Municipal fire brigades need a radio-controlled tracked firefighting robot that carries a water monitor into places too hot or unsafe for a crew: tunnels, depots and chemical stores. A regional authority buys by open tender, so offers are judged on the figures below, on price, and on whether a brigade workshop can maintain the machine with ordinary tools and standard spares.

The robot drags its own hoses from a pump outside. It must still work with one hose coupled, show the operator where it is going, withstand radiant heat and rubble, stop at once on command, and be towable when its power has failed. The monitor must also be aimable by hand.

The maker has a general metalworking shop with sheet work, machining, welding, coating, assembly and pressure testing. Regional suppliers offer castings, forgings, mouldings, extrusions, gears, springs and electronics.

| Need | Target or limit |
|---|---|
| Volume | 200 a year |
| Price | tender price about €48,000; cost to make under €28,000 |
| Water | 40 L/s with 13 bar at the inlets; must hold 16 bar |
| Throw | at least 55 m in still air |
| Aim | 40° to each side, level to 65° up, full jet throughout |
| Hoses | two DN65 quick couplings on G2 threads; each full hose drags with 1.2 kN |
| Speed | at least 1 m/s |
| Ground | 30° dry slope without hoses; 120 mm kerb |
| Mission | 2.5 h at 900 W mean, from a 48 V supply |
| Size | at most 1400 × 800 × 850 mm |
| Mass | at most 400 kg |
| Electrics | IP67 |

The designer's answer:

**What the water does to a light vehicle**

At 8 bar the jet leaves at √(2 × 0.8 MPa / 1000 kg/m³) = 40 m/s. With 40 L/s that is 1.6 kN of recoil. Two hoses pull back with 2.4 kN. The robot should weigh about 330 kg, or 3.2 kN, so these loads decide the layout.

A level jet 511 mm above the floor asks 1600 × 0.511 = 818 N m. The hoses, at 412 mm, ask 2400 × 0.412 = 989 N m. I expect the centre of gravity 343 mm ahead of the last road wheels, which gives 1110 N m. Either load alone leaves it standing, though the hoses lift its nose; both together tip it. Ballast would have to bring the robot to 1807 / (0.343 × 9.81) = 537 kg, over the limit. At 400 kg the track would need about 120 mm more behind, with no margin left. I keep the robot short and near 330 kg, and let the controller limit pull, pattern and aim.

**Weight low and forward**

The hull is a welded box of 6 mm stainless 304. Nose, glacis and front floor are one 15 mm plate, which takes rubble and puts mass where recoil needs it. An aluminium hull would be lighter, which is the wrong direction here. Coated mild steel would rust wherever rubble breaks the coat, and this box has to stay watertight.

The mission needs 900 W × 2.5 h = 2.25 kWh. A 48 V, 60 Ah lithium iron phosphate pack holds 2.88 kWh and weighs 35 kg. Lead-acid, used to half its charge, would weigh about 130 kg and bring the robot to 425 kg. The pack lies low in the front and the drives sit behind.

**Pulling hoses with rear sprockets**

Each side has a 1.5 kW, 3000 rpm motor and an 18:1 right-angle reducer. It gives about 78 N m rated and 155 N m peak. On a 70 mm pitch radius, both sides pull 2.2 kN rated and 4.4 kN peak. A 30° slope takes 330 × 9.81 × 0.5 = 1.6 kN. The hoses' 2.4 kN is a short overload.

With front sprockets, the driving pull would run through the top of the belt and round the rear wheel. At the rear they pull straight on the ground run, and the idler normally sees only the tensioning force.

The 35 mm shaft runs in two 6207 bearings, 42 mm between centres, with the sprocket 44.5 mm outside the outer one. Peak pull and belt tension, 2.8 kN at most, load that bearing with 2.8 × 86.5 / 42 = 5.8 kN. Its static rating is about 15 kN. The spring-applied brakes hold 12 × 18 = 216 N m a side; the slope asks 57.

**Keeping the belt on the ground and on its wheels**

Rigidly mounted wheels would cost less, but at a kerb's edge one pair could carry the whole robot. Each side instead has three sprung arms, each with a two-wheel bogie, so six 90 mm wheels share the load. The arms allow 10 mm of droop and 25 mm of bump. The idler's axis stands 198 mm high, above the 120 mm kerb.

Arms, shock absorbers, rollers and idler stand on posts between a 10 mm inner plate and a 5 mm guard, both S355. At full bump the arm's post carries about 4.2 kN. Two PTFE-lined bushes, 20 × 15 mm each, then see 7 MPa and need no greasing in service.

Bogie movement changes the belt's path, so a fixed tensioner would let it go slack. The idler turns on an eccentric that a spring strut pushes forward, for 300 N in the belt. A knock or reversing pull closes the strut by 6 mm onto a solid stop.

**A water path that doesn't steer itself**

An outlet 100 mm to one side of the slew axis would put 1600 × 0.1 = 160 N m into it. I take the water up, right, down and forward, then back to the middle. The jet's line crosses both axes, so recoil turns neither. That costs four bends.

The bore is 58 mm: 15 m/s and a dynamic head of 1.15 bar. A 48 mm bore would double that head. Between 13 bar at the inlets and 8 at the nozzle there are 5 bar, or about 4.4 heads, for everything from the couplings to the nozzle. This budget is tight.

Each inlet has a spring-loaded check valve, so an uncoupled one stays shut. In the nozzle a fixed baffle leaves a ring gap of 1516 mm². With a contraction of 0.67, it passes 1016 mm² × 40 m/s = 40.6 L/s. A sleeve moved 25 mm by a small actuator changes fog into a jet.

**One swivel, used twice**

The cost aim decides this: slew and elevation use the same housing, worm gear and bearings, 400 sets a year. At 16 bar the water pushes the 67 mm seal bore apart with 5.6 kN, which an angular contact bearing takes.

A spur gear would need a brake. A one-start worm with a lead angle of 4.6° locks itself, and a handwheel fits on its free end. The 5 N m gear motor gives 5 × 44 × 0.3 = 66 N m at 6°/s, for the drag of seals and bearings, the cables and the weight of the moving parts. Travel is ±45° and −5 to 75°, so slack cable loops cross the joints and slip rings aren't needed.

**Processes for 200 a year**

Press tools and large dies don't pay at this number. Hull, deck and suspension plates are laser-cut, and folded where needed. Wheels, posts and shafts are turned. Inlet fork and elbows are sand cast in 304, since their bends are too tight or too branched for tube. The swivel housings are investment cast. They are finished loose and then welded by necks that lie clear of the bearing fits. Tracks, motors, reducers, shock absorbers, bearings and couplings are bought.

**Sealed, but able to breathe**

Foam gaskets under deck, hatch and rear panel are squeezed from 3 to 2 mm, with spacer rings at every screw. Deck screws enter blind holes. A membrane breather and a burst vent serve the hull.

Power passes a 100 A fuse, isolator and contactor to two drivers. The stop button cuts the contactor's coil, both brakes and the monitor's supply. To tow a dead robot, 24 V on spare poles of the charging socket opens the brakes. One harness leaves the deck through a gland and feeds the monitor's own control box. A small sprinkler on the loop wets the robot against radiant heat.

**Assembly and service**

The hull is welded and coated, then takes the geared motors from above and the shaft cartridges from outside. Sprockets, side frames, idlers, bogies and rollers follow. The belt goes on with the idler swung back; strut and guard close the side. Battery, electronics and the pre-wired deck come next, then pipework, monitor and nozzle. A notch in the guard lets two spanners reach the strut. The main fuse and controller lie under the hatch.

**Check against the brief**

- Volume: provided for by the choice of processes; no special press line is needed.
- Cost: not costed. The shared swivel, cut plates and bought drives serve it. Quotes have to show under €28,000 before the tender.
- Brigade workshop: ordinary tools and standard spares aren't shown to suffice; a spares list and a trial repair are needed.
- 40 L/s from 13 bar, and 55 m throw: to be tested; the pressure budget is the risk. The losses must be added up first, and the bore widened if they pass 5 bar.
- 16 bar: to be tested on every assembled waterway.
- Aim angles: met, ±45° and −5 to 75°; the torque to turn under full pressure is to be tested.
- Full jet throughout: missed. At full pressure the nozzle may go below 30° only as fog. While the water is on, the controller also keeps the tipping moment about the rear bogies' pins under 600 N m, of the 900 that the weight holds there, but it can't act on the handwheels. So no robot goes to a brigade until a fixed skid behind the tracks, not yet drawn, has kept one upright, held from sliding, with the full jet at its lowest and both hoses pulling, whoever aims. Its reach and height have to be worked out, and it may cost clearance at the kerb and at the foot of a slope. The miss stays open until the skid lets the controller allow a full low jet.
- Hoses: couplings met. The 2.4 kN pull is within peak torque, but needs a friction of 0.74, lifts the nose and leaves about 12% against tipping, too little without that skid. It is for level ground with the water off, or a steep jet; to be tested. Even 400 kg would need 0.61, so the buyer has to say on what ground both are dragged.
- Speed: met, 11 × 40 mm × 167 rpm = 1.2 m/s.
- Slope: the drives suffice; grip to be tested. Kerb: to be tested.
- Mission: met by calculation, with 2.88 kWh for 2.25 from a new pack; ageing is still to be allowed for.
- Size: met, about 1240 × 720 × 766 mm.
- Mass: met, 330 kg by estimate without the skid; to be weighed.
- IP67, radiant heat, rubble, and heat in the fanless hull: to be tested. First the buyer must name the radiation, and the hull needs a heat balance; the pattern actuator must be ordered to IP67.
- View ahead, towing, aiming by hand and work on one hose: provided for, with a camera and two lamps at the deck's front; to be tested. One hose will give less flow. Stopping at once on command is provided for only in part: the stop button is on the robot, and a fail-safe stop by radio, also for a lost signal, still has to be added. The effort at the handwheels, which also turn the gear motors, needs calculating.

design.py (build123d, millimetres) builds the pieces and their assembly, and ends with product, the parts list, where each made piece names the folder of its shop programs. Its other words: bodies: what moves as one, the first standing still; joins: how the copies of a body hold; joints: a tree, each at 0 in the pose drawn; stops: copies that meet at the end of a range; loops: pins that close a linkage; couples: gears, screws, belts and cables; springs: their two ends; cables: drawn only; order: each copy with the way it comes from, and how far; show: about six seconds of the product at work; carries: the load of its use; yearly: how many are made in a year; spec: the ratings, loads, sizes and flows of such a product; drives: what moves each axis; tools: tool points with their payload. Part 1 of 4:

FILE: design.py
"""Tracked firefighting robot: a radio-controlled carrier for a 40 L/s water monitor. It drives toward -x."""

import math

from build123d import *


def sin(degrees):
    return math.sin(math.radians(degrees))


def cos(degrees):
    return math.cos(math.radians(degrees))


def circled(radius, angles):
    return [(radius * cos(a), radius * sin(a)) for a in angles]


def rotated(place, angle):
    return place[0] * cos(angle) - place[1] * sin(angle), place[0] * sin(angle) + place[1] * cos(angle)


def pairs(xs, y):
    return [(x, side * y) for x in xs for side in SIDES]


def mirrored(half):
    return [(-x, z) for x, z in half[::-1]] + half


SIDES = {-1: "left", 1: "right"}
PITCH = {3: 0.5, 4: 0.7, 5: 0.8, 6: 1, 8: 1.25, 10: 1.5}  # ISO 261 coarse
TAP_DRILL = {3: 2.5, 4: 3.3, 5: 4.2, 6: 5, 8: 6.8, 10: 8.5}
CLEAR = {3: 3.4, 4: 4.5, 5: 5.5, 6: 6.6, 8: 9, 10: 11}  # ISO 273 medium
G14, G14_PITCH, G14_DRILL = 13.16, 1.337, 11.8  # ISO 228 G1/4
G2, G2_PITCH = 59.61, 2.309  # ISO 228 G2
GLAND, GLAND_PITCH = 16, 1.5  # IEC 60423 M16 x 1.5
DRILL_POINT = 140
LEAD_IN = 0.5
EDGE_BREAK = 0.3  # chamfer on cut edges that a hand meets, where the piece isn't tumbled

# Hull
PLATE = 6
BEND = 6  # inside radius
HULL_WIDTH = 400
INSIDE = HULL_WIDTH - 2 * PLATE
NOSE, TAIL, FLOOR, WALL_TOP = -448, 498, 80, 309
BOW, BOW_BEND, BOW_END = 15, 30, 70  # nose, glacis and the floor under the battery are armour against rubble
BOW_LINE = [(NOSE, WALL_TOP), (NOSE, 160), (-345, FLOOR), (BOW_END, FLOOR)]
HULL_LINE = [(BOW_END, FLOOR), (452, FLOOR), (TAIL, 126), (TAIL, 262), (451, WALL_TOP), (412, WALL_TOP)]
RIM, RIM_WIDTH, RIM_TAP = 15, 30, 10
FOAM, GASKET, GASKET_SPACER = 3, 2, 12  # closed-cell EPDM as cut and as squeezed, and the rings that the screws stop on
DECK_END = 440
DECK_UNDER = WALL_TOP + RIM + GASKET
DECK = DECK_UNDER + PLATE
DECK_SCREWS = pairs([NOSE + 14 + 123 * k for k in range(8)], 185) + pairs([NOSE + 14, DECK_END - 13], 62)
TOWING_EYES, EYE_BOSS = [(side * 120, 215) for side in SIDES], (6, 21, 20)  # y and z on the nose; height and depth of the boss, and its thread
CROSSMEMBER, LIMBER = (40, 16), 14  # flat bar, and the gap at each end that lets water run aft
CROSSMEMBER_LENGTH, BILGE_X = INSIDE - 2 * LIMBER, 415  # a plug in the floor drains the hull
HATCH_X, HATCH, HATCH_LAP = -292, (152, 250), 22
STRAPS_X, PILLARS_X = (HATCH_X, -10), (205, 340)
STRAP_Y, PILLAR_Y, PILLAR = 159, 52, (16, 3.5)
CROSSMEMBER_TOP, TRAY_Z = (FLOOR + wall + CROSSMEMBER[1] for wall in (PLATE, BOW))
BOSSES = [(-335, 135), (-157, 195), (-85, 135), (73, 195), (145, 135), (338, 182)]  # carry the suspension plates
BOSS_HEIGHT, BOSS_SPIGOT, BOSS_HOLE, BOSS_DEPTH, BOSS_TAP = 10, 18, 18.3, 11, 13  # the side frame's screw heads stay 4.5 off the hull
HATCH_SCREWS = pairs([-65, 65], 114) + pairs([-65, 65], 38)
PANEL_Z, PANEL, PANEL_LAP, PANEL_PLATE = 180, (90, 134), 22, 3
PANEL_SCREWS = pairs([-35, 35], 57)
ISOLATOR_Y, SOCKET_Y, PANEL_HOLE = 22, -26, 22.3
RIB, RIB_LENGTH, RIB_TAP = 25, 330, 16
BASE_X, BASE_SIZE, BASE_PLATE, BASE_BOLT = -75, (174, 220), 12, (70, 90)
SADDLE_X = 135
RIBS_X = (BASE_X - BASE_BOLT[0], BASE_X + BASE_BOLT[0], SADDLE_X)
LAMP_AT = pairs([-408], 158)
CAMERA_X, CAMERA_HEIGHT, CAMERA_WIDTH, CAMERA_SCREWS, BRACKET_PLATE = -410, 72, 54, pairs([-8, 8], 43), 3
BRACKET_LINE = [(CAMERA_WIDTH / 2, CAMERA_HEIGHT + 12), (CAMERA_WIDTH / 2, 0), (52, 0)]
AERIALS = pairs([355], 152)
STOP_AT = (378, 0)
CAMERA_GLAND, MONITOR_GLAND, WARNING_GLAND, SENSOR_GLAND = DECK_GLANDS = [(-404, 0), (-188, -62), (40, -140), (BASE_X, 160)]
BREATHER_AT, BURST_VENT_AT, BURST_VENT = (185, 0), (230, 0), 25  # sheltered under the fork; IEC 60423 M16 and M25 x 1.5

# Battery and electrics
BATTERY_X, BATTERY = -150, (400, 300, 145)
BATTERY_SOCKETS = {"plus": (-180, 96), "left minus": (182, -136), "charge": (182, -26), "right minus": (182, 82)}
SOCKET, SOCKET_HEIGHT, PLUG_OUTLET = 18, 8, (36, 18)  # M18 x 1; reach and height of the plug's elbow
TRAY_PLATE, TRAY_WIDTH, TRAY_LIP = 3, 336, 30
PAD_FOAM, PAD = 5, 3.5  # as cut, and under the straps
STRAP_WIDTH, STRAP_LENGTH, STRAP_PLATE, BATTERY_TOP = 40, 338, 8, TRAY_Z + TRAY_PLATE + PAD + BATTERY[2]
STRAP_TOP = BATTERY_TOP + STRAP_PLATE
TRAY_LINE = mirrored([(BATTERY[0] / 2 + 2 * TRAY_PLATE, 0), (BATTERY[0] / 2 + 2 * TRAY_PLATE, TRAY_LIP)])
SHELF_X, SHELF_WIDTH, SHELF_Z, SHELF_PLATE = (100, 374), 330, 232, 5
SHELF_TOP = SHELF_Z + SHELF_PLATE
CABLE_SLOT_X, CABLE_SLOT = 260, (76, 96)
DRIVERS, DRIVER_SCREWS = pairs([295], 117), pairs([-69, 69], 35)
CONVERTER_AT, CONVERTER_SCREWS = (148, -116), pairs([-38, 38], 30)
CONTACTOR_AT, CONTACTOR_SCREWS = (172, 118), pairs([0], 34)
CONVERTER_FUSE_AT, FUSE_SCREWS = (118, 116), pairs([0], 40)
LOOM_Z, LOOM_TOP = 296, 305.5  # leads under the deck's ribs, and those that cross over them
CARRIER, CARRIER_Y, MAIN_FUSE_Y, BOARD_Y = (100, 164), -23, 40, -40  # under the hatch
RADIO_X, RADIO_Y, RADIO_SCREWS, RADIO_PAD = 300, 22, [(-27, 0), (27, 0)], (70, 90)
BOARD, BOARD_THICKNESS, BOARD_SCREWS, STANDOFF = (90, 120), 1.6, pairs([-40, 40], 55), 10
CONTROLLER_PLUGS = {"supply": (-36, -40), "left lamp": (-36, -24), "video": (-36, -5), "right lamp": (-36, 14), "contactor": (-36, 40), "monitor": (-22, 53),
                    "left driver": (36, -43), "left brake": (36, -29), "warning": (36, -17), "radio": (36, -2), "stop": (36, 14), "right brake": (36, 28), "right driver": (36, 43),
                    "tow": (26, -37), "pressure": (26, 38)}
MONITOR_PLUGS = {"slew": (-22, -51), "harness": (14, -51), "elevation": (-22, 51), "pattern": (14, 51), "receiver": (37, 0)}

# Track: x and z of the wheels, and the radius that the belt's inside runs on
TRACK_Y, TRACK_WIDTH, TRACK_PITCH, TRACK_LUGS = 285, 150, 40, 55
BELT, TREAD, LUG_HEIGHT, LUG_WIDTH = 10, 8, 13, 30
SPROCKET_AT, SPROCKET_TEETH = (427, 162), 11
SPROCKET_R = 65
IDLER_AT, IDLER_R, IDLER_GROOVE = (-437, 198), 52, LUG_WIDTH / 2 + 2  # where a new belt holds it
WHEEL_R, WHEEL_PITCH, TYRE = 45, 116, 6
WHEEL_Z = TREAD + BELT + WHEEL_R
LEAD_ROLLER_AT, ROLLER_R = (-304, 72), 27
RAMP_ROLLER_X, RETURN_ROLLERS_X = -368, (-230, -9, 288)
ROLLER_BEARING, ROLLER_SLEEVE, ROLLER_BORE = (20, 42, 12), 16.5, 21  # 6004

# Suspension, behind the guard
BOGIE_RISE = 28
ARM_PIVOTS = [(-274 + 2 * WHEEL_PITCH * k, 124) for k in range(3)]
ARM_TIP = (WHEEL_PITCH, WHEEL_Z + BOGIE_RISE - ARM_PIVOTS[0][1])
ARM_EYE, SHOCK_ANCHOR = (80, 32), (-80, 61)  # both from the arm's pivot
ARM_PLATE, ARM_HUB, ARM_RANGE = 15, 21, (-5, 12)  # as drawn the arms carry the robot, with 10 mm to droop and 25 to rise
BOGIE_TILT, TILT_PIN, BOGIE_EAR = (-17, 5), 36, 16  # against the arm, between the ends of its notch; height of the pin that runs there; radius round an axle
BUMP_STOP, BUMP_BEHIND, BUMP_GAP = 24, 49, 25  # over each bogie's rear shoulder: it keeps that wheel off the next pivot or the sprocket
BUMP_STOPS = [(x + WHEEL_PITCH + BUMP_BEHIND, WHEEL_Z + BOGIE_EAR + BUMP_GAP + BUMP_STOP / 2) for x, _ in ARM_PIVOTS]
ANCHORS = [(x + SHOCK_ANCHOR[0], z + SHOCK_ANCHOR[1]) for x, z in ARM_PIVOTS]
SHOCK_LENGTH = math.dist(ARM_EYE, SHOCK_ANCHOR)
SHOCK_OUT, SHOCK_IN = (math.dist(SHOCK_ANCHOR, rotated(ARM_EYE, end)) for end in ARM_RANGE)
SPRING_SEATS, SPRING_R = (27, 128), 18.5
BOGIE_WHEELS = [(side * WHEEL_PITCH / 2, -BOGIE_RISE) for side in SIDES]
PIN, PIN_PLAY, SPIGOT, SPIGOT_HOLE, PIN_TAP = 20, 0.05, 14, 14.3, 22
LINER, PIVOT_SEAL = (PIN, 23, 15), (PIN, 26, 4)  # ISO 3547, lined with PTFE; one of each at both ends of a pivot
BUSH, BUSH_LENGTH, BUSH_PRESS = 30, 2 * (LINER[2] + PIVOT_SEAL[2]), 0.04
EYE_PIN = 10
FRAME_HALF, COLLAR, FRAME_PLATE, GUARD_PLATE = 63, 2, 10, 5
FRAME_LOBE, SCALLOP, SCALLOP_R = 18, 30, 200  # radius round a post; between the return rollers the edge lies so far under the belt
BOGIE_HALF, BOGIE_PLATE = 48, 6
WHEEL_HALF, GROOVE_HALF = 46, 21
OUTER_STOP, INNER_STOP = ((face - BOGIE_HALF + 0.5, plate - 0.5) for face, plate in ((FRAME_HALF, GUARD_PLATE), (FRAME_HALF + COLLAR, FRAME_PLATE)))  # lengths of body and spigot
WHEEL_BEARING = (20, 47, 14)  # 6204
SLEEVE, SLEEVE_WALL = 25, 2.3
LONG_SLEEVE, MIDDLE_SLEEVE, SHORT_SLEEVE, SLEEVE_PLAY = 55, 43.5, 28.5, 0.25
THRUST_WALL, THRUST_FLANGE = SLEEVE_WALL + (BUSH - SLEEVE) / 2, 1.5  # a sleeve beside an arm bears on its bush and covers the seal
SEAT_PRESS, SHAFT_PRESS = 0.02, 0.01  # N7 round the outer rings of wheel bearings; k5 in the inner rings that turn with drive shaft and worm

# Track tension: the idler turns on an eccentric, which a spring strut swings forward about its post
THROW, TENSION_TURN, TENSION_RANGE = 18, 254, (-12, 49)  # it gives 7 mm of belt and takes up 26; without the strut it swings back for 31, to fit the belt
CRANK_R, CRANK_PIN, CRANK_SPACER = 30, (10, 60), (10.2, 16, 4)  # ISO 8734
IDLER_POST, CRANK_AT = ((IDLER_AT[0] + r * cos(TENSION_TURN), IDLER_AT[1] + r * sin(TENSION_TURN)) for r in (-THROW, CRANK_R - THROW))
IDLER_BEARING, IDLER_CLIP, IDLER_CLIP_GROOVE = (65, 85, 10), 2.5, (62, 2.65)  # 6813; DIN 471
IDLER_HALF, IDLER_BORE = 37, 67
ECCENTRIC_HALF, ECCENTRIC_HEAD, ECCENTRIC_FACE = FRAME_HALF - SLEEVE_PLAY, 71, IDLER_HALF + 3
CRANK_PIN_Z = FRAME_HALF - 1 - CRANK_PIN[1]
CRANK_HOLE = ((CRANK_PIN[0], ECCENTRIC_FACE - CRANK_PIN_Z), (CRANK_PIN[0] - 0.2, ECCENTRIC_FACE - CRANK_PIN_Z + 0.5))

# Spring strut, measured from the eccentric's crank pin to the first arm's post
STRUT_LENGTH = math.dist(CRANK_AT, ARM_PIVOTS[0])
ROD_END_D, ROD_END_BALL, ROD_END_B, ROD_END_HEAD, ROD_END_C = 10, 19.05, 14, 28, 10.5  # ISO 12240-4: bore; diameter and width of the ball, and of the eye
ROD_END_TH, ROD_END_PITCH, ROD_END_TL, ROD_END_H = 10, 1.5, 29, 48  # its thread; from the ball to the end of the stud
STRUT_Y = ECCENTRIC_FACE + CRANK_SPACER[2] + ROD_END_B / 2
STRUT_EYE, STRUT_EYE_R, STRUT_EYE_REACH, STRUT_EYE_TAP = (20, 22), 16, 28, 12  # thickness and width of the face that the spring stands on
STRUT_SLEEVE = STRUT_Y - (STRUT_EYE[0] + BUSH_LENGTH) / 2 - 2 * SLEEVE_PLAY
RECOIL = STRUT_LENGTH - math.dist(ARM_PIVOTS[0], [post + arm for post, arm in zip(IDLER_POST, rotated((CRANK_R, 0), TENSION_TURN - TENSION_RANGE[0]))])  # then the barrel lands on the eye
BARREL, BARREL_LENGTH, BARREL_BORE, BARREL_TAP, BARREL_HEX = 14, 114, 8.2, 27, (19, 25, 33)  # the hexagon's flats and ends
BARREL_Z, THIN_NUT = STRUT_LENGTH - STRUT_EYE_REACH - RECOIL - BARREL_LENGTH, 5  # ISO 4035
STRUT_ROD, STRUT_ROD_LENGTH, STRUT_ROD_STUD = 8, 89, (6, 10, 2)  # thread, length and relief; its tip clears the rod end at every setting
FITTING_PIN, FITTING_PIN_Z = 3, sum(BARREL_HEX[1:]) / 2  # a pin through barrel and rod holds the strut short until the guard is on
STRUT_SPRING, STRUT_FREE, STRUT_COIL = (BARREL_Z + BARREL_HEX[2], STRUT_LENGTH - STRUT_EYE_REACH), 128, (21, 3.2)  # seats; free length; outer diameter and wire: 350 N, for 300 N in the belt

# Track drive, measured outward from the hull's side
SHAFT, SHAFT_END, DRIVE_BEARING, DRIVE_SEAL = 35, 30, (35, 72, 17), (35, 52, 7)  # 6207; DIN 3760
HOUSING, HOUSING_FLANGE, HOUSING_LENGTH, HOUSING_SPIGOT = 86, (124, 9), 59, 16
HOUSING_SEAT, REDUCER_RECESS = DRIVE_BEARING[1] + 0.02, HOUSING_SPIGOT + 1  # H7: the outer rings slide in; the spigot stays off the reducer's floor, so the screws squeeze the gasket
HOUSING_NOSE = (82, 35)  # diameter and start of the end that the last road wheel rises toward
HOUSING_RING, HOUSING_GROOVE = (87, 3), (4, 2.3)  # an O-ring in the flange's face passes no edge on its way in; width and depth of its groove
JOINTING = 0.5  # fibre gaskets
REDUCER_FACE = -PLATE - JOINTING
HOUSING_BOLTS = circled(54, range(30, 360, 60))
DRIVE_BEARINGS_Z, DRIVE_CLIP, DRIVE_CLIP_GROOVE = (-10, 32), 2.5, (75, 2.65)  # DIN 472
DRIVE_CLIP_Z = DRIVE_BEARINGS_Z[0] - 0.1 - DRIVE_CLIP_GROOVE[1]
SPROCKET_Z, SPROCKET_HUB, SPROCKET_WIDTH, SPROCKET_FLANGE = TRACK_Y - HULL_WIDTH / 2, (54, 40), 32, (126, 3)
SPROCKET_BOLTS = circled(36, range(30, 360, 60))
GAP_R, GAP_CENTRE, GAP_FLANK = 12, 59.5, 18
KEY, KEY_DEPTH, KEYWAY_TOP = (8, 7), 4, SHAFT_END / 2 + 3.3  # DIN 6885
DRIVE_KEYS = {32: SPROCKET_Z, 50: -60}  # length: middle
SHAFT_ENDS = (-100, SPROCKET_Z + SPROCKET_HUB[1] / 2 - 0.5)
MOTOR_INSET, MOTOR_REACH, MOTOR_BOLTS, DRIVE_RATIO = 72, 100, pairs([-46, 46], 46), 18

# Fixed pipework
FEED_Z, FEED, FEED_WALL = 412, 84, 4
RISER, RISER_WALL, RISER_FOOT, SLEW_Z = 89, 4.5, DECK + BASE_PLATE, 467
DRAIN_Z, SENSOR_Z, SENSOR_LENGTH = 14, 50, 52  # on the riser's right, from its foot
FORK_X, FORK_TRUNK, FORK_HUB, FORK_WALL, FORK_BOSS = 228, 75, 98, 6, (36, 66)
FORK_TAP = 11
BRANCH, BRANCH_ANGLE, BRANCH_BEND, INLET_Y, INLET_X = 68, 45, 70, 100, 372
SADDLE_PLATE, SADDLE_WIDTH, FOOT = 8, 90, (44, 220, 6)
BOX_X, BOX, BOX_LID, BOX_WALL, BOX_Z = 90, (120, 220, 80), 12, 3, 460
BOX_SCREWS, LID_SCREWS = pairs([-35, 35], 28), pairs([-52, 52], 102)
BOX_GLANDS = {name: (x, math.copysign(92, y)) for name, (x, y) in MONITOR_PLUGS.items() if y}
BOX_AERIAL, BOX_SHELF_PLATE, BOX_SHELF_LENGTH = (-5, 0), 4, 100
BOX_SHELF_LINE = mirrored([(-FEED / 2 - BOX_SHELF_PLATE, BOX_Z - FEED_Z), (-FEED / 2 - BOX_SHELF_PLATE, -2)])
CHECK, CHECK_LENGTH, CHECK_THREAD, CHECK_LIFT, CHECK_SEAT = 78, 90, (70, 2), 14, 74  # inside
RELIEF = 4  # behind threads of pitch 2; also the groove of a 3 mm O-ring
CHECK_THREAD_END = CHECK_LENGTH - RELIEF
CHECK_RELIEF = (CHECK_SEAT - 2 - RELIEF, CHECK_SEAT - 2)
CHECK_SPRING, CHECK_FREE, CHECK_COIL = (18, 66), 60, (18, 1.2)  # seats; free length; outer diameter and wire
SPIDER, SPIDER_PLATE, SPIDER_BORE = 66, 10, 10
ADAPTER_END, SWIVEL_LENGTH = 143, 105

# Monitor
PIPE, PIPE_WALL, ELBOW_R = 70, 6, 50
WATERWAY = PIPE - 2 * PIPE_WALL
CROWN_Z, LEAN, LEG, LEG_SLOPE = 637, 12, 78, 45
WORM_SLOPE = 50  # of the elevation worm: its motor is drawn out 17 mm clear of the crown
ELEVATION, ELEVATION_RANGE, SLEW_RANGE = 38, (-5, 75), (-45, 45)  # at its lowest the jet still passes over the camera

# Swivel, the same for slew and elevation, measured along the flow
SWIVEL, SWIVEL_BACK, SWIVEL_TOP, SWIVEL_CAP, SWIVEL_END = 114, -4, 74, 84, 102
WELD_NECK, WELD_NECK_Z, ELBOW_SEAT = 79.5, -14, -11  # housing and spigot are finished loose, and their necks keep the welds away from the fits
SWIVEL_BEARING, SWIVEL_BEARINGS_Z = (70, 90, 10), (22, 66)  # 6814; 71814 of 15 degrees, which takes the water's thrust
SPIGOT_COLLAR, CAP_GROOVE = 76, (80.2, 79, 82.3)  # an O-ring of 2.5 in the cap runs on the collar and keeps the weather out
WEEP, WEEP_Z, WEEP_ANGLE, NIPPLE, NIPPLE_OUT = 4, 17.5, 135, 6, 10  # the weep hole drains what passes the water's seal; on the elevation swivel it looks down
SEAL_BORE, SEAL_NOSE, SEAL_GROOVE, SEAL_Z, GEAR_ROOM = 67, 66.8, (63, 3.3), 8.5, 96
CIRCLIP, CIRCLIP_GROOVE = 2.5, (67, 2.65)  # DIN 471
CAP_TAP, LUG_TAP = 12, 9
CAP_SCREWS = circled(52.5, range(65, 300, 46))
MODULE, WORM_TEETH, WORM_PITCH_D, PRESSURE_ANGLE, BACKLASH = 2, 44, 25, 20, 0.2
HELIX = math.degrees(math.asin(MODULE / WORM_PITCH_D))
WORM_LEAD = math.pi * MODULE / cos(HELIX)
WHEEL_PITCH_D = MODULE * WORM_TEETH / cos(HELIX)
WORM_X, GEAR_Z, GEAR_FACE = (WHEEL_PITCH_D + WORM_PITCH_D) / 2, 50, 12
WHEEL_RIM, THROAT_R, HOB_R, HOB_CORNER = 94.5, WORM_PITCH_D / 2 - MODULE, WORM_PITCH_D / 2 + 1.25 * MODULE, 0.2 * MODULE  # throat and hob are about the worm's axis
WORM_HALF, WORM_BEARING, WORM_STUB, WORM_SEAL = 17, (15, 35, 11), (12, 75), (12, 22, 7)  # 6202; DIN 3760
WORM_TUNNEL = WORM_BEARING[1] + 0.01  # H7, one bore for both bearings: the outer rings slide in, between the pilots of cap and motor
MOTOR_SHAFT, WORM_SLOT, WORM_FLAT, HANDWHEEL_SET_SCREW = 8, (3, 6), (8, 1), 66
LUG, LUG_HALF, LUG_CORNER, LUG_SCREWS = 48, 50, 6, pairs([-18, 18], 18)
LUG_FACE, PILOT_LENGTH, GEAR_MOTOR = LUG_HALF + JOINTING, 1 + JOINTING, 40
WORM_CAP, WORM_CAP_HOLE, WORM_PILOT = 9, 14, (WORM_BEARING[1] - 0.06, 29)
HANDWHEEL, HANDWHEEL_HUB, HANDWHEEL_Z, HANDWHEEL_RIM, FLUTE = 44, 22, 62, (8, 16), 12
WHEEL_BORE = SWIVEL_BEARING[0] + 0.05
WHEEL_KEY, WHEEL_KEY_DEPTH = (5, 5, 16), 3  # DIN 6885
STOP_SCREW, STOP_TRAVEL, STOP_FLOOR, STOP_CORNER = 8, 47, 40.2, 2.6  # hard stops for the handwheel, beyond the controller's range; the motors never run onto them
ELEVATION_MIDDLE = ELEVATION_RANGE[0] - 1 + STOP_TRAVEL  # between the stops

# Nozzle, measured along the jet from the elevation axis
NOZZLE, NOZZLE_START, NOZZLE_END, NOZZLE_THREAD, NOZZLE_THREAD_END = 80, 56, 183, (72, 2), 70
NOZZLE_SPIDER, NOZZLE_SEALS, BAFFLE_Z = 83, (77, 158), 173.5
NOZZLE_THROAT, NOZZLE_THROAT_Z = 52, (167, 172)  # bore and its ends: its front edge meters the flow against the baffle
STEM, STEM_ENDS, BAFFLE = 16, (24, 17), 18.5
SLEEVE_D, SLEEVE_Z, FOG_TEETH, FOG_SLOT, PATTERN_STROKE = 96, (108, 190), 12, (8, 7), 25
RING, RING_PLATE, RING_TAP, RING_SCREWS = 110, 12, 10, circled(44, (60, 180, 300))
SLEEVE_BORE, COLLAR_BORE, NOZZLE_GROOVE, GUIDE_RING = NOZZLE + 0.4, NOZZLE + 0.1, 75.2, (171, 6.3, 1.5)  # the sleeve rides on its collar and on a PTFE ring: place, width, wall
GUIDE_GROOVE = SLEEVE_BORE - 0.2 - 2 * GUIDE_RING[2]
ACTUATOR_X, ACTUATOR, ACTUATOR_EARS = -60, 30, pairs([0], 21)
ACTUATOR_PLATE = NOZZLE_START - ELBOW_R

# Cooling set on the crown
VALVE_Y, VALVE_BOSS, HEADER_Z = 112, (22, 16, 14), 18
GAUGE_Y, GAUGE_TILT = 66, 35  # on a boss of its own, so far ahead of the valve that it turns beside the header
HEADER, HEADER_LENGTH, HEADER_BORE, SPRINKLER_X = 25, 85, 8, 68
PORT = (12, 15)  # depths of thread and drill


# ---------------------------------------------------------------- drawing aids

UP = (Align.CENTER, Align.CENTER, Align.MIN)
CUT = Mode.SUBTRACT


def at(origin, z=(0, 0, 1), x=(1, 0, 0)):
    return Plane(origin, x_dir=x, z_dir=z).location


def profile(*points):
    """Half section through (r, z) points, to be revolved about Z; a third number chamfers that corner."""
    corners = []
    for k, point in enumerate(points):
        here = Vector(point[:2])
        for other in (points[k - 1], points[(k + 1) % len(points)]) if len(point) > 2 else [None]:
            corners.append(here + (Vector(other[:2]) - here).normalized() * point[2] if other else here)
    return Plane.XZ * Face(Wire.make_polygon(corners))


def outline(*points):
    """A face through (x, y) points, anticlockwise; a third number rounds that corner."""
    marks = []
    for k, point in enumerate(points):
        here = Vector(point[:2])
        if len(point) > 2:
            back, on = ((Vector(other[:2]) - here).normalized() for other in (points[k - 1], points[(k + 1) % len(points)]))
            half = math.acos(back.dot(on)) / 2
            reach = point[2] / math.tan(half)
            marks.append((here + back * reach, here + (back + on).normalized() * (point[2] / math.sin(half) - point[2]), here + on * reach))
        else:
            marks.append((here,))
    edges = []
    for mark, following in zip(marks, marks[1:] + marks[:1]):
        edges += [Edge.make_three_point_arc(*mark)] if len(mark) > 1 else []
        edges.append(Edge.make_line(mark[-1], following[0]))
    return Face(Wire(edges))


def folded(line, thickness, radius):
    """Section of a bent strip whose metal lies to the left of the line."""
    points = [Vector(p) for p in line]
    ways = [(b - a).normalized() for a, b in zip(points, points[1:])]
    near, far = [], []
    for point, before, after in zip(points, ways[:1] + ways, ways + ways[-1:]):
        middle, turn = before + after, before.cross(after).Z
        across = point + Vector(-middle.Y, middle.X) * thickness / (1 + before.dot(after))
        radii = [(), ()] if abs(turn) < 1e-6 else [(radius + thickness,), (radius,)][:: 1 if turn > 0 else -1]
        near.append((point.X, point.Y, *radii[0]))
        far.append((across.X, across.Y, *radii[1]))
    return outline(*near, *far[::-1])


def runs(circles):
    """For a belt laid anticlockwise round (x, y, r) circles: the angle of each straight run's outward normal. A negative r presses from outside."""
    return [math.degrees(math.atan2(b[1] - a[1], b[0] - a[0]) + math.asin((a[2] - b[2]) / math.dist(a[:2], b[:2]))) - 90 for a, b in zip(circles, circles[1:] + circles[:1])]


def belt_edges(circles):
    normals, edges = runs(circles), []
    on = lambda circle, angle: (circle[0] + circle[2] * cos(angle), circle[1] + circle[2] * sin(angle))
    for k, circle in enumerate(circles):
        start, end = normals[k - 1], normals[k]
        wrap = (end - start) % 360 - (360 if circle[2] < 0 else 0)
        edges.append(Edge.make_three_point_arc(on(circle, start), on(circle, start + wrap / 2), on(circle, end)))
        edges.append(Edge.make_line(on(circle, end), on(circles[(k + 1) % len(circles)], end)))
    return edges


def wrapped(*circles):
    return Face(Wire(belt_edges(list(circles))))


def rod(d, z0, z1, mode=Mode.ADD):
    with Locations((0, 0, z0)):
        Cylinder(d / 2, z1 - z0, align=UP, mode=mode)


def slab(length, width, z0, z1, corner=0, mode=Mode.ADD):
    x, y, r = length / 2, width / 2, (corner,) if corner else ()
    add(Solid.extrude(Pos(0, 0, z0) * outline((-x, -y, *r), (x, -y, *r), (x, y, *r), (-x, y, *r)), (0, 0, z1 - z0)), mode=mode)


def hexagon(flats, z0, z1, mode=Mode.ADD):
    add(Solid.extrude(Pos(0, 0, z0) * outline(*circled(flats / 2 / cos(30), range(0, 360, 60))), (0, 0, z1 - z0)), mode=mode)


def holes(d, places):
    """Through holes, in a sketch."""
    with Locations(*places):
        Circle(d / 2, mode=CUT)


def drill_depth(size, depth):
    return depth + 2 * PITCH[size]


def drilled(*steps):
    """A blind hole down from each location: (diameter, depth) steps, ending in the drill's point."""
    wall, top = [], 0
    for d, depth in steps:
        wall += [(d / 2, -top), (d / 2, -depth)]
        top = depth
    point = steps[-1][0] / 2 / math.tan(math.radians(DRILL_POINT / 2))
    add(Solid.revolve(profile((0, 0), *wall, (0, -top - point)), 360, Axis.Z), mode=CUT)


def tapped(size, depth):
    drilled((size, depth), (TAP_DRILL[size], drill_depth(size, depth)))


def moved(places, origin):
    return [(origin[0] + x, origin[1] + y) for x, y in places]


TRACK_WHEELS = [(*SPROCKET_AT, SPROCKET_R), (*IDLER_AT, IDLER_R), (*LEAD_ROLLER_AT, ROLLER_R),
                (ARM_PIVOTS[0][0] + WHEEL_PITCH / 2, WHEEL_Z, WHEEL_R), (ARM_PIVOTS[-1][0] + 1.5 * WHEEL_PITCH, WHEEL_Z, WHEEL_R)]
TOP_RUN, RAMP, *_, SPROCKET_PHASE = runs(TRACK_WHEELS)
RAMP_ROLLER_AT = (RAMP_ROLLER_X, LEAD_ROLLER_AT[1] - (RAMP_ROLLER_X - LEAD_ROLLER_AT[0]) * cos(RAMP) / sin(RAMP))
RETURN_ROLLERS = [(x, SPROCKET_AT[1] + (SPROCKET_R - ROLLER_R - (x - SPROCKET_AT[0]) * cos(TOP_RUN)) / sin(TOP_RUN)) for x in RETURN_ROLLERS_X]
ROLLERS = [LEAD_ROLLER_AT, RAMP_ROLLER_AT, *RETURN_ROLLERS]
POSTS = [IDLER_POST, *ROLLERS, *ARM_PIVOTS, *ANCHORS]
SHELF_TAPS = ([p for driver in DRIVERS for p in moved(DRIVER_SCREWS, driver)]
              + moved(CONVERTER_SCREWS, CONVERTER_AT) + moved(CONTACTOR_SCREWS, CONTACTOR_AT) + moved(FUSE_SCREWS, CONVERTER_FUSE_AT))
CARRIER_TAPS = {4: [(y, MAIN_FUSE_Y) for _, y in FUSE_SCREWS], 3: moved(BOARD_SCREWS, (0, BOARD_Y))}
RADIO_TAPS = [p for radio in pairs([0], RADIO_Y) for p in moved(RADIO_SCREWS, radio)]
DECK_TAPS = {6: moved(HATCH_SCREWS, (HATCH_X, 0)), 5: moved(CAMERA_SCREWS, (CAMERA_X, 0)), GLAND: DECK_GLANDS + AERIALS + LAMP_AT + [BREATHER_AT], BURST_VENT: [BURST_VENT_AT]}


# ---------------------------------------------------------------- hull

def make_hull_bow():
    with BuildPart() as bow:
        extrude(Plane.XZ * folded(BOW_LINE, BOW, BOW_BEND), INSIDE / 2, both=True)
        with BuildSketch(Plane.YZ.offset(NOSE)):
            with Locations(*TOWING_EYES):
                Circle(BOSS_HOLE / 2)
        extrude(amount=BOW, mode=CUT)
    return bow.part


def make_hull_bottom():
    with BuildPart() as bottom:
        extrude(Plane.XZ * folded(HULL_LINE, PLATE, BEND), INSIDE / 2, both=True)
        with BuildSketch(Plane((TAIL, 0, PANEL_Z), x_dir=(0, 0, -1), z_dir=(1, 0, 0))):
            RectangleRounded(PANEL[0] - 2 * PANEL_LAP, PANEL[1] - 2 * PANEL_LAP, 8)
            with Locations(*PANEL_SCREWS):
                Circle(6 / 2)
        extrude(amount=-PLATE, mode=CUT)
        with Locations((BILGE_X, 0)):
            rod(G14, FLOOR, FLOOR + PLATE, CUT)
    return bottom.part


def make_hull_side():
    with BuildPart() as side:
        with BuildSketch():
            add(outline(BOW_LINE[0], *[(*corner, BOW_BEND + BOW) for corner in BOW_LINE[1:-1]], *[(*corner, BEND + PLATE) for corner in HULL_LINE[1:-1]]))
            holes(BOSS_HOLE, BOSSES)
            holes(HOUSING, [SPROCKET_AT])
            holes(CLEAR[8], moved(HOUSING_BOLTS, SPROCKET_AT))
        extrude(amount=PLATE)
    return side.part


def deck_outline():
    y = HULL_WIDTH / 2
    return outline((NOSE, -y, 4), (DECK_END, -y, 4), (DECK_END, y, 4), (NOSE, y, 4))


def deck_opening():
    front, rear, y = NOSE + RIM_WIDTH, DECK_END - RIM_WIDTH, HULL_WIDTH / 2 - RIM_WIDTH
    return outline((front, -y, 6), (rear, -y, 6), (rear, y, 6), (front, y, 6))


def make_hull_rim():
    with BuildPart() as rim:
        with BuildSketch():
            add(deck_outline())
            add(deck_opening(), mode=CUT)
        extrude(amount=RIM)
        with Locations(*[(x, y, RIM) for x, y in DECK_SCREWS]):
            tapped(6, RIM_TAP)  # blind, so that no water passes the gasket
    return rim.part


def make_crossmember():
    with BuildPart() as member:
        slab(CROSSMEMBER[0], CROSSMEMBER_LENGTH, 0, CROSSMEMBER[1])
        with Locations(*pairs([0], STRAP_Y), *pairs([0], PILLAR_Y)):
            rod(8, 0, CROSSMEMBER[1], CUT)
    return member.part


def blind_boss(height, depth, tap):
    """Welded all round, so that the hull stays watertight."""
    with BuildPart() as boss:
        revolve(profile((0, -depth), (BOSS_SPIGOT / 2, -depth, 1), (BOSS_SPIGOT / 2, 0), (12.5, 0), (12.5, height, LEAD_IN), (0, height)))
        with Locations((0, 0, height)):
            tapped(10, tap)
    return boss.part


def make_hull_boss():
    return blind_boss(BOSS_HEIGHT, BOSS_DEPTH, BOSS_TAP)


def make_eye_boss():
    return blind_boss(*EYE_BOSS)


def make_deck():
    with BuildPart() as deck:
        with BuildSketch():
            add(deck_outline())
            with Locations((HATCH_X, 0)):
                RectangleRounded(HATCH[0] - 2 * HATCH_LAP, HATCH[1] - 2 * HATCH_LAP, 10, mode=CUT)
            holes(CLEAR[6], DECK_SCREWS)
            holes(CLEAR[10], pairs(RIBS_X, BASE_BOLT[1]))
            holes(PANEL_HOLE, [STOP_AT])
            for size, places in DECK_TAPS.items():
                holes(size, places)
        extrude(amount=PLATE)
    return deck.part


def make_deck_gasket():
    with BuildPart() as gasket:
        with BuildSketch():
            add(deck_outline())
            add(deck_opening(), mode=CUT)
            holes(GASKET_SPACER, DECK_SCREWS)
        extrude(amount=FOAM)
    return gasket.part


def make_deck_rib():
    """Spreads the recoil over the deck. Welded tight all round, it takes the manifold's bolts in blind holes."""
    with BuildPart() as rib:
        slab(RIB, RIB_LENGTH, -RIB, 0)
        with Locations(*pairs([0], BASE_BOLT[1])):
            tapped(10, RIB_TAP)
    return rib.part


def make_hatch():
    with BuildPart() as hatch:
        with BuildSketch():
            RectangleRounded(*HATCH, 10)
            holes(CLEAR[6], HATCH_SCREWS)
        extrude(amount=PLATE)
    return hatch.part


def make_hatch_gasket():
    with BuildPart() as gasket:
        with BuildSketch():
            RectangleRounded(*HATCH, 10)
            RectangleRounded(HATCH[0] - 2 * HATCH_LAP, HATCH[1] - 2 * HATCH_LAP, 10, mode=CUT)
            holes(GASKET_SPACER, HATCH_SCREWS)
        extrude(amount=FOAM)
    return gasket.part


def make_rear_panel():
    with BuildPart() as panel:
        with BuildSketch():
            RectangleRounded(*PANEL, 8)
            holes(CLEAR[6], PANEL_SCREWS)
            holes(PANEL_HOLE, [(0, ISOLATOR_Y), (0, SOCKET_Y)])
        extrude(amount=PANEL_PLATE)
    return panel.part


def make_panel_gasket():
    with BuildPart() as gasket:
        with BuildSketch():
            RectangleRounded(*PANEL, 8)
            RectangleRounded(PANEL[0] - 2 * PANEL_LAP, PANEL[1] - 2 * PANEL_LAP, 8, mode=CUT)
            holes(GASKET_SPACER, PANEL_SCREWS)
        extrude(amount=FOAM)
    return gasket.part


def make_battery_tray():
    with BuildPart() as tray:
        extrude(Plane.XZ * folded(TRAY_LINE, TRAY_PLATE, TRAY_PLATE), TRAY_WIDTH / 2, both=True)
        with Locations(*pairs([x - BATTERY_X for x in STRAPS_X], STRAP_Y)):
            rod(CLEAR[8], 0, TRAY_PLATE, CUT)
    return tray.part


def make_battery_pad():
    with BuildPart() as pad:
        slab(2 * STRAP_WIDTH, BATTERY[1], 0, PAD_FOAM, 5)
    return pad.part


def strap_outline():
    with BuildSketch() as strap:
        RectangleRounded(STRAP_WIDTH, STRAP_LENGTH, 8)
        holes(CLEAR[8], pairs([0], STRAP_Y))
    return strap.sketch


def make_battery_strap():
    with BuildPart() as strap:
        extrude(strap_outline(), STRAP_PLATE)
    return strap.part


def make_controller_carrier():
    """The battery's front strap, widened to carry controller and main fuse under the hatch."""
    with BuildPart() as carrier:
        with BuildSketch():
            add(strap_outline())
            with Locations((0, CARRIER_Y)):
                RectangleRounded(*CARRIER, 4)
            for size, places in CARRIER_TAPS.items():
                holes(size, places)
        extrude(amount=STRAP_PLATE)
    return carrier.part


def make_radio_pad():
    """Welded under the deck, so that the radios' screws don't pierce it."""
    with BuildPart() as pad:
        with BuildSketch():
            RectangleRounded(*RADIO_PAD, 4)
            holes(4, RADIO_TAPS)
        extrude(amount=PLATE)
    return pad.part


def make_electronics_plate():
    """Also the heat sink of drivers and converter."""
    with BuildPart() as plate:
        with BuildSketch():
            with Locations((sum(SHELF_X) / 2, 0)):
                RectangleRounded(SHELF_X[1] - SHELF_X[0], SHELF_WIDTH, 8)
            with Locations((CABLE_SLOT_X, 0)):
                RectangleRounded(*CABLE_SLOT, 12, mode=CUT)
            holes(CLEAR[8], pairs(PILLARS_X, PILLAR_Y))
            holes(4, SHELF_TAPS)
        extrude(amount=SHELF_PLATE)
    return plate.part


def tube(d, wall, length):
    with BuildPart() as piece:
        rod(d, 0, length)
        rod(d - 2 * wall, 0, length, CUT)
    return piece.part


def make_pillar():
    return tube(*PILLAR, SHELF_Z - CROSSMEMBER_TOP)


def make_battery_pillar():
    return tube(*PILLAR, PAD + BATTERY[2])


def make_camera_bracket():
    with BuildPart() as bracket:
        extrude(Plane.XZ * folded(BRACKET_LINE, BRACKET_PLATE, BRACKET_PLATE), 15, both=True)
        fillet(bracket.edges().filter_by(Axis.X).group_by(Axis.Z)[-1], 12)
        with Locations(*[(y, x) for x, y in CAMERA_SCREWS if y > 0]):
            rod(CLEAR[5], 0, BRACKET_PLATE, CUT)
        with Locations(at((0, 0, CAMERA_HEIGHT), (1, 0, 0), (0, 1, 0))):
            rod(CLEAR[5], 0, CAMERA_WIDTH, CUT)
    return bracket.part


def bare_board():
    with BuildPart() as board:
        with BuildSketch():
            Rectangle(*BOARD)
            holes(3.2, BOARD_SCREWS)
        extrude(amount=BOARD_THICKNESS)
    return board.part


def make_controller_board():
    """Takes the radio's commands, talks CAN to the drives and RS-485 to the monitor, and switches contactor, brakes, lamps and warning unit."""
    return bare_board()


def make_monitor_board():
    """Three motor bridges, for slew, elevation and pattern."""
    return bare_board()


# ---------------------------------------------------------------- running gear

def side_frame(thickness, bolts=()):
    """Between the rollers its edge is drawn back, so that neither a kerb nor sag brings the belt onto it. A notch behind the idler lets spanners at the strut"""
    lobes = [circle for x, _ in ARM_PIVOTS[1:] for circle in ((x - 102, 83, -25), (x - 22, 109, 25), (x + 22, 109, 25), (x + 76, 83, -25))]
    ahead = [(IDLER_AT[0], IDLER_AT[1] + IDLER_R - ROLLER_R), *RETURN_ROLLERS]
    top = [circle for (x0, z0), (x, z) in zip(ahead, RETURN_ROLLERS) for circle in (((x0 + x) / 2, (z0 + z) / 2 + ROLLER_R - SCALLOP + SCALLOP_R, -SCALLOP_R), (x, z, 16))]
    with BuildPart() as frame:
        with BuildSketch():
            add(wrapped((-445, 213, 25), (-447, 193, 23), (-400, 168, -26), (*RAMP_ROLLER_AT, FRAME_LOBE), (-346, 81, -22), (*LEAD_ROLLER_AT, FRAME_LOBE), (-272, 94, 30), (-198, 83, -25), *lobes,
                        (326, 83, -25), (*BUMP_STOPS[-1], FRAME_LOBE), (382, 162, -26), (*BOSSES[-1], FRAME_LOBE), *top[::-1]))
            holes(SPIGOT_HOLE, POSTS + BUMP_STOPS)
            if bolts:
                holes(CLEAR[10], bolts)
        extrude(amount=thickness)
    return frame.part


def make_suspension_plate():
    return side_frame(FRAME_PLATE, bolts=BOSSES)


def make_side_guard():
    return side_frame(GUARD_PLATE)


def make_post():
    """Stands between suspension plate and guard, with a spigot in each."""
    r, s, foot = (PIN - PIN_PLAY) / 2, SPIGOT / 2, -FRAME_HALF - COLLAR
    ends = (foot - FRAME_PLATE + 0.5, FRAME_HALF + GUARD_PLATE - 0.5)
    with BuildPart() as pin:
        revolve(profile((0, ends[0]), (s, ends[0], LEAD_IN), (s, foot), (14, foot, LEAD_IN), (14, -FRAME_HALF, LEAD_IN), (r, -FRAME_HALF),
                        (r, FRAME_HALF, LEAD_IN), (s, FRAME_HALF), (s, ends[1], LEAD_IN), (0, ends[1])))
        with Locations(at((0, 0, ends[0]), (0, 0, -1)), at((0, 0, ends[1]))):
            tapped(10, PIN_TAP)
    return pin.part


def axle(d):
    """Stands between the two plates of a bogie."""
    r, s, end = d / 2, SPIGOT / 2, BOGIE_HALF + BOGIE_PLATE - 0.5
    with BuildPart() as pin:
        revolve(profile((0, -end), (s, -end, LEAD_IN), (s, -BOGIE_HALF), (r, -BOGIE_HALF, LEAD_IN), (r, BOGIE_HALF, LEAD_IN), (s, BOGIE_HALF), (s, end, LEAD_IN), (0, end)))
        with Locations(at((0, 0, -end), (0, 0, -1)), at((0, 0, end))):
            tapped(10, PIN_TAP)
    return pin.part


def make_wheel_axle():
    return axle(PIN)


def make_bogie_pin():
    return axle(PIN - PIN_PLAY)


def bump_stop(length, spigot):
    """Its spigot sits in a side plate."""
    with BuildPart() as stop:
        revolve(profile((5, -spigot), (SPIGOT / 2, -spigot, LEAD_IN), (SPIGOT / 2, 0), (BUMP_STOP / 2, 0), (BUMP_STOP / 2, length, LEAD_IN), (5, length)))
    return stop.part


def make_outer_bump_stop():
    return bump_stop(*OUTER_STOP)


def make_inner_bump_stop():
    return bump_stop(*INNER_STOP)


def make_roller_sleeve():
    return tube(SLEEVE, SLEEVE_WALL, ROLLER_SLEEVE)


def make_long_sleeve():
    return tube(SLEEVE, SLEEVE_WALL, LONG_SLEEVE)


def make_middle_sleeve():
    """Slim where the wheels rise beside it, with a thrust flange at z = 0."""
    r, bore = SLEEVE / 2, SLEEVE / 2 - SLEEVE_WALL
    with BuildPart() as sleeve:
        revolve(profile((bore, 0), (BUSH / 2, 0), (BUSH / 2, THRUST_FLANGE), (r, THRUST_FLANGE), (r, MIDDLE_SLEEVE), (bore, MIDDLE_SLEEVE, LEAD_IN)))
    return sleeve.part


def make_short_sleeve():
    return tube(BUSH, THRUST_WALL, SHORT_SLEEVE)


def make_strut_sleeve():
    return tube(BUSH, THRUST_WALL, STRUT_SLEEVE)


def make_bearing_spacer():
    """Between the inner rings of a wheel's bearings."""
    half, bore = WHEEL_HALF - WHEEL_BEARING[2], SLEEVE / 2 - SLEEVE_WALL
    with BuildPart() as spacer:
        revolve(profile((bore, -half, LEAD_IN), (SLEEVE / 2, -half), (SLEEVE / 2, half), (bore, half, LEAD_IN)))
    return spacer.part


def make_swing_arm():
    """Arched over the waist of the bogie's front wheel, with a notch for its tilt pin and a lever for the shock absorber."""
    notch = [(x, y, -PIN / 2) for x, y in moved(circled(TILT_PIN, [90 + end for end in BOGIE_TILT]), ARM_TIP)]
    with BuildPart() as arm:
        with BuildSketch():
            add(wrapped((0, 0, ARM_HUB), (54, -52, -36), (*ARM_TIP, ARM_HUB), (146, 4, 9), *notch, (*ARM_EYE, 12), (48, 33, -18)))
            holes(BUSH, [(0, 0), ARM_TIP])
            holes(EYE_PIN, [ARM_EYE])
        extrude(amount=ARM_PLATE)
    return arm.part


def pivot_bore(half):
    """The inside of a pivot, from +z to -z: a seat for each seal, and between them the bore for the liners."""
    seal, liner, floor = PIVOT_SEAL[1] / 2, LINER[1] / 2, half - PIVOT_SEAL[2]
    return [(seal, half, 0.3), (seal, floor), (liner, floor, 0.3), (liner, -floor, 0.3), (seal, -floor), (seal, -half, 0.3)]


def make_arm_bush():
    """Pressed through the arm, it carries liners and seals; its length keeps the arm upright when the robot turns on the spot."""
    r, half = (BUSH + BUSH_PRESS) / 2, BUSH_LENGTH / 2
    with BuildPart() as bush:
        revolve(profile((r, -half), (r, half, LEAD_IN), *pivot_bore(half)))
    return bush.part


def make_bogie_plate():
    """Its level shoulders meet the bump stops."""
    front, rear = ((*wheel, BOGIE_EAR) for wheel in BOGIE_WHEELS)
    blend = 14
    throat = (BOGIE_EAR + blend, BOGIE_EAR - BOGIE_RISE + blend)
    with BuildPart() as plate:
        with BuildSketch():
            add(wrapped(front, (0, -94, -60), rear, (*throat, -blend), (0, TILT_PIN, BOGIE_EAR), (-throat[0], throat[1], -blend)))
            holes(SPIGOT_HOLE, [(0, 0), (0, TILT_PIN), *BOGIE_WHEELS])
        extrude(amount=BOGIE_PLATE)
    return plate.part


def bearing_bore(bearing, bore):
    """The inside of a wheel, from +z to -z: two seats with a bore between them."""
    seat, shoulder = (bearing[1] - SEAT_PRESS) / 2, WHEEL_HALF - bearing[2]
    return [(seat, WHEEL_HALF, LEAD_IN), (seat, shoulder), (bore / 2, shoulder), (bore / 2, -shoulder), (seat, -shoulder), (seat, -WHEEL_HALF, LEAD_IN)]

def make_road_wheel():
    r, waist = WHEEL_R - TYRE, 22
    with BuildPart() as wheel:
        revolve(profile((r, -WHEEL_HALF, 1), (r, -GROOVE_HALF), (waist, -GROOVE_HALF), (waist, GROOVE_HALF), (r, GROOVE_HALF), (r, WHEEL_HALF, 1), *bearing_bore(WHEEL_BEARING, 32)))
    return wheel.part


def make_tyre():
    width = WHEEL_HALF - GROOVE_HALF
    with BuildPart() as tyre:
        revolve(profile((WHEEL_R - TYRE, 0), (WHEEL_R, 0, 1.5), (WHEEL_R, width, 1.5), (WHEEL_R - TYRE, width)))
    return tyre.part


def make_idler():
    waist = IDLER_R - LUG_HEIGHT - 2
    seat, shoulder = (IDLER_BEARING[1] - SEAT_PRESS) / 2, IDLER_HALF - IDLER_BEARING[2]
    half = [(IDLER_BORE / 2, shoulder - 1), (seat - 3, shoulder - 1), (seat - 3, shoulder), (seat, shoulder), (seat, IDLER_HALF, LEAD_IN),
            (IDLER_R, IDLER_HALF, 2), (IDLER_R, IDLER_GROOVE), (waist, IDLER_GROOVE)]
    with BuildPart() as idler:
        revolve(profile(*half[::-1], *[(r, -z, *chamfer) for r, z, *chamfer in half]))
    return idler.part


def make_roller():
    """Each rim stands on a bearing of its own; the waist only joins them."""
    waist = ROLLER_R - LUG_HEIGHT - 0.5
    seat, shoulder = (ROLLER_BEARING[1] - SEAT_PRESS) / 2, WHEEL_HALF - ROLLER_BEARING[2]
    half = [(ROLLER_BORE / 2, shoulder - 1), (seat - 3, shoulder - 1), (seat - 3, shoulder), (seat, shoulder), (seat, WHEEL_HALF, LEAD_IN),
            (ROLLER_R, WHEEL_HALF, 2), (ROLLER_R, GROOVE_HALF), (waist, GROOVE_HALF)]
    with BuildPart() as roller:
        revolve(profile(*half[::-1], *[(r, -z, *chamfer) for r, z, *chamfer in half]))
    return roller.part


def eccentric_blank():
    seat, groove, head = IDLER_BEARING[0] / 2 - 0.01, IDLER_CLIP_GROOVE[0] / 2, ECCENTRIC_HEAD / 2
    clip = -IDLER_HALF - IDLER_CLIP_GROOVE[1]
    with BuildPart() as blank:
        revolve(profile((0, -ECCENTRIC_HALF), (seat, -ECCENTRIC_HALF, LEAD_IN), (seat, clip), (groove, clip), (groove, -IDLER_HALF), (seat, -IDLER_HALF), (seat, IDLER_HALF),
                        (head, IDLER_HALF), (head, ECCENTRIC_HALF, LEAD_IN), (0, ECCENTRIC_HALF)))
    return blank.part


def make_eccentric():
    """Carries the idler. Its head is cut down to a boss round the post, which leaves room for the crank pin and the strut."""
    with BuildPart() as eccentric:
        add(eccentric_blank())
        rod(ECCENTRIC_HEAD, ECCENTRIC_FACE, ECCENTRIC_HALF, CUT)
        with Locations((-THROW, 0)):
            rod(BUSH, ECCENTRIC_FACE, ECCENTRIC_HALF)
            add(Solid.revolve(profile((0, ECCENTRIC_HALF), *pivot_bore(ECCENTRIC_HALF), (0, -ECCENTRIC_HALF)), 360, Axis.Z), mode=CUT)
        with Locations((CRANK_R - THROW, 0, ECCENTRIC_FACE)):
            drilled(*CRANK_HOLE)
    return eccentric.part


def cross_hole(z):
    """For the strut's fitting pin, along y."""
    with Locations(at((0, 0, z), (0, 1, 0))):
        rod(FITTING_PIN, -BARREL, BARREL, CUT)


def barrel_blank():
    r, bore, (flats, z0, z1) = BARREL / 2, BARREL_BORE / 2, BARREL_HEX
    with BuildPart() as blank:
        revolve(profile((bore, 0), (r, 0, LEAD_IN), (r, BARREL_LENGTH, LEAD_IN), (bore, BARREL_LENGTH)))
        hexagon(flats, z0, z1)
        rod(BARREL_BORE, z0, z1, CUT)
    return blank.part


def make_strut_barrel():
    """The jack screw's nut: turned on the rod end until its far end stands 6 mm off the eye, it sets the spring and the recoil stop to suit the belt."""
    with BuildPart() as barrel:
        add(barrel_blank())
        with Locations(at((0, 0, 0), (0, 0, -1))):
            tapped(10, BARREL_TAP)
        cross_hole(FITTING_PIN_Z)
    return barrel.part


def strut_rod_blank():
    r, (stud, length, relief) = STRUT_ROD / 2, STRUT_ROD_STUD
    with BuildPart() as blank:
        revolve(profile((0, -length), (stud / 2, -length, 0.6), (stud / 2, -relief), (2.2, -relief), (2.2, 0), (r, 0), (r, STRUT_ROD_LENGTH, LEAD_IN), (0, STRUT_ROD_LENGTH)))
    return blank.part


def make_strut_rod():
    """Screwed into the eye; the barrel slides on it."""
    with BuildPart() as guide:
        add(strut_rod_blank())
        cross_hole(BARREL_LENGTH - FITTING_PIN_Z)
    return guide.part


def strut_eye_blank():
    with BuildPart() as blank:
        with BuildSketch() as shape:
            Circle(STRUT_EYE_R)
            Rectangle(STRUT_EYE_REACH, STRUT_EYE[1], align=(Align.MIN, Align.CENTER))
            fillet([v for v in shape.vertices() if 0 < v.X < STRUT_EYE_R], 10)
            holes(LINER[1], [(0, 0)])
        extrude(amount=STRUT_EYE[0])
    return blank.part


STRUT_EYE_FACE = at((STRUT_EYE_REACH, 0, STRUT_EYE[0] / 2), (1, 0, 0), (0, 1, 0))


def make_strut_eye():
    with BuildPart() as eye:
        add(strut_eye_blank())
        with Locations(STRUT_EYE_FACE):
            tapped(STRUT_ROD_STUD[0], STRUT_EYE_TAP)
    return eye.part


def make_strut_spring():
    return tube(*STRUT_COIL, STRUT_SPRING[1] - STRUT_SPRING[0])


def keyway(width, top, z0, z1):
    with Locations((top / 2, 0)):
        slab(top, width, z0, z1, mode=CUT)


def sprocket_blank():
    hub, end, side = SPROCKET_HUB[0] / 2, SPROCKET_HUB[1] / 2, SPROCKET_WIDTH / 2
    with BuildPart() as blank:
        revolve(profile((SHAFT_END / 2, -end, 0.3), (hub, -end, LEAD_IN), (hub, -side), (SPROCKET_R, -side), (SPROCKET_R, side), (hub, side), (hub, end, LEAD_IN), (SHAFT_END / 2, end, 0.3)))
    return blank.part


def tooth_gap():
    """A round-bottomed gap for one drive lug, open toward +x."""
    root, tip = GAP_CENTRE - GAP_R / sin(GAP_FLANK), SPROCKET_R + 12
    half = (tip - root) * math.tan(math.radians(GAP_FLANK))
    return outline((root, 0, GAP_R), (tip, -half), (tip, half))


def make_sprocket():
    with BuildPart() as sprocket:
        add(sprocket_blank())
        with BuildSketch():
            with PolarLocations(0, SPROCKET_TEETH):
                add(tooth_gap())
            with Locations(*SPROCKET_BOLTS):
                Circle(8 / 2)
        extrude(amount=SPROCKET_WIDTH / 2, both=True, mode=CUT)
        keyway(KEY[0], KEYWAY_TOP, -SPROCKET_HUB[1] / 2, SPROCKET_HUB[1] / 2)
    return sprocket.part


def make_sprocket_flange():
    with BuildPart() as flange:
        with BuildSketch():
            Circle(SPROCKET_FLANGE[0] / 2)
            holes(SPROCKET_HUB[0] + 0.4, [(0, 0)])
            holes(CLEAR[8], SPROCKET_BOLTS)
        extrude(amount=SPROCKET_FLANGE[1])
    return flange.part


def shaft_blank(stock=0):
    """stock: what is left on the seats for grinding."""
    end, seat, (back, front) = (SHAFT_END - 0.05) / 2 + stock, (SHAFT + SHAFT_PRESS) / 2 + stock, SHAFT_ENDS
    collar, step = (DRIVE_BEARINGS_Z[0] + DRIVE_BEARING[2], DRIVE_BEARINGS_Z[1]), (DRIVE_BEARINGS_Z[0] - 2, SPROCKET_Z - SPROCKET_HUB[1] / 2)
    with BuildPart() as blank:
        revolve(profile((0, back), (end, back, 1 + stock), (end, step[0]), (seat, step[0], 1 + stock), (seat, collar[0]), (21, collar[0], LEAD_IN), (21, collar[1], LEAD_IN), (seat, collar[1]),
                        (seat, step[1] - 1.5 - 3 * stock), (SHAFT / 2 - LEAD_IN, step[1]), (end, step[1]), (end, front, 1 + stock), (0, front)))
        with Locations((0, 0, front)):
            tapped(10, PIN_TAP)
    return blank.part


def make_drive_shaft():
    with BuildPart() as shaft:
        add(shaft_blank())
        with BuildSketch(Plane.YZ.offset(SHAFT_END / 2 - KEY_DEPTH)):
            for length, middle in DRIVE_KEYS.items():
                with Locations((0, middle)):
                    SlotOverall(length, KEY[0], rotation=90)
        extrude(amount=KEY[1], mode=CUT)
    return shaft.part


def make_shaft_washer():
    with BuildPart() as washer:
        revolve(profile((CLEAR[10] / 2, 0), (22, 0), (22, 6, 1.5), (CLEAR[10] / 2, 6)))
    return washer.part


def bearing_housing_blank():
    r, seat, seal, (flange, land) = HOUSING / 2, HOUSING_SEAT / 2, DRIVE_SEAL[1] / 2, HOUSING_FLANGE
    groove, clip = DRIVE_CLIP_GROOVE[0] / 2, (DRIVE_CLIP_Z, DRIVE_CLIP_Z + DRIVE_CLIP_GROOVE[1])
    spigot, shoulder, lip = r - 0.03, DRIVE_BEARINGS_Z[1] + DRIVE_BEARING[2], HOUSING_LENGTH - DRIVE_SEAL[2]
    with BuildPart() as blank:
        revolve(profile((seat, -HOUSING_SPIGOT, LEAD_IN), (spigot, -HOUSING_SPIGOT, 1), (spigot, 0),
                        (flange / 2, 0, LEAD_IN), (flange / 2, land, 1), (r, land), (r, HOUSING_NOSE[1]), (HOUSING_NOSE[0] / 2, HOUSING_NOSE[1]), (HOUSING_NOSE[0] / 2, HOUSING_LENGTH, 3),
                        (seal, HOUSING_LENGTH, LEAD_IN), (seal, lip),
                        (24, lip), (24, shoulder), (seat, shoulder), (seat, clip[1]), (groove, clip[1]), (groove, clip[0]), (seat, clip[0])))
    return blank.part


def make_bearing_housing():
    width, depth = HOUSING_GROOVE
    with BuildPart() as housing:
        add(bearing_housing_blank())
        add(tube(sum(HOUSING_RING) + width, width, depth), mode=CUT)
        with Locations(*HOUSING_BOLTS):
            rod(CLEAR[8], 0, HOUSING_FLANGE[1], CUT)
    return housing.part


def make_reducer_gasket():
    """Shuts the holes that the housing's screws pass through."""
    with BuildPart() as gasket:
        with BuildSketch():
            Circle(HOUSING_FLANGE[0] / 2)
            holes(HOUSING + 0.4, [(0, 0)])
            holes(CLEAR[8], HOUSING_BOLTS)
        extrude(amount=JOINTING)
    return gasket.part


# ---------------------------------------------------------------- fixed pipework

def make_base_plate():
    with BuildPart() as plate:
        with BuildSketch():
            RectangleRounded(*BASE_SIZE, 14)
            holes(CLEAR[10], pairs([-BASE_BOLT[0], BASE_BOLT[0]], BASE_BOLT[1]))
        extrude(amount=BASE_PLATE)
    return plate.part


RISER_LENGTH, RISER_PORTS = SLEW_Z + SWIVEL_BACK - RISER_FOOT, [at((0, RISER / 2, z), (0, 1, 0)) for z in (DRAIN_Z, SENSOR_Z)]


def make_riser():
    with BuildPart() as riser:
        add(tube(RISER, RISER_WALL, RISER_LENGTH))
        with Locations(at((0, 0, FEED_Z - RISER_FOOT), (1, 0, 0), (0, 1, 0))):
            rod(FEED - 2 * FEED_WALL, 0, RISER, CUT)
        with Locations(*RISER_PORTS):
            rod(VALVE_BOSS[1], -RISER / 2, 0, CUT)  # for the bosses of drain and pressure sensor
    return riser.part


FEED_START, FEED_END = 10, FORK_X - FORK_TRUNK - BASE_X
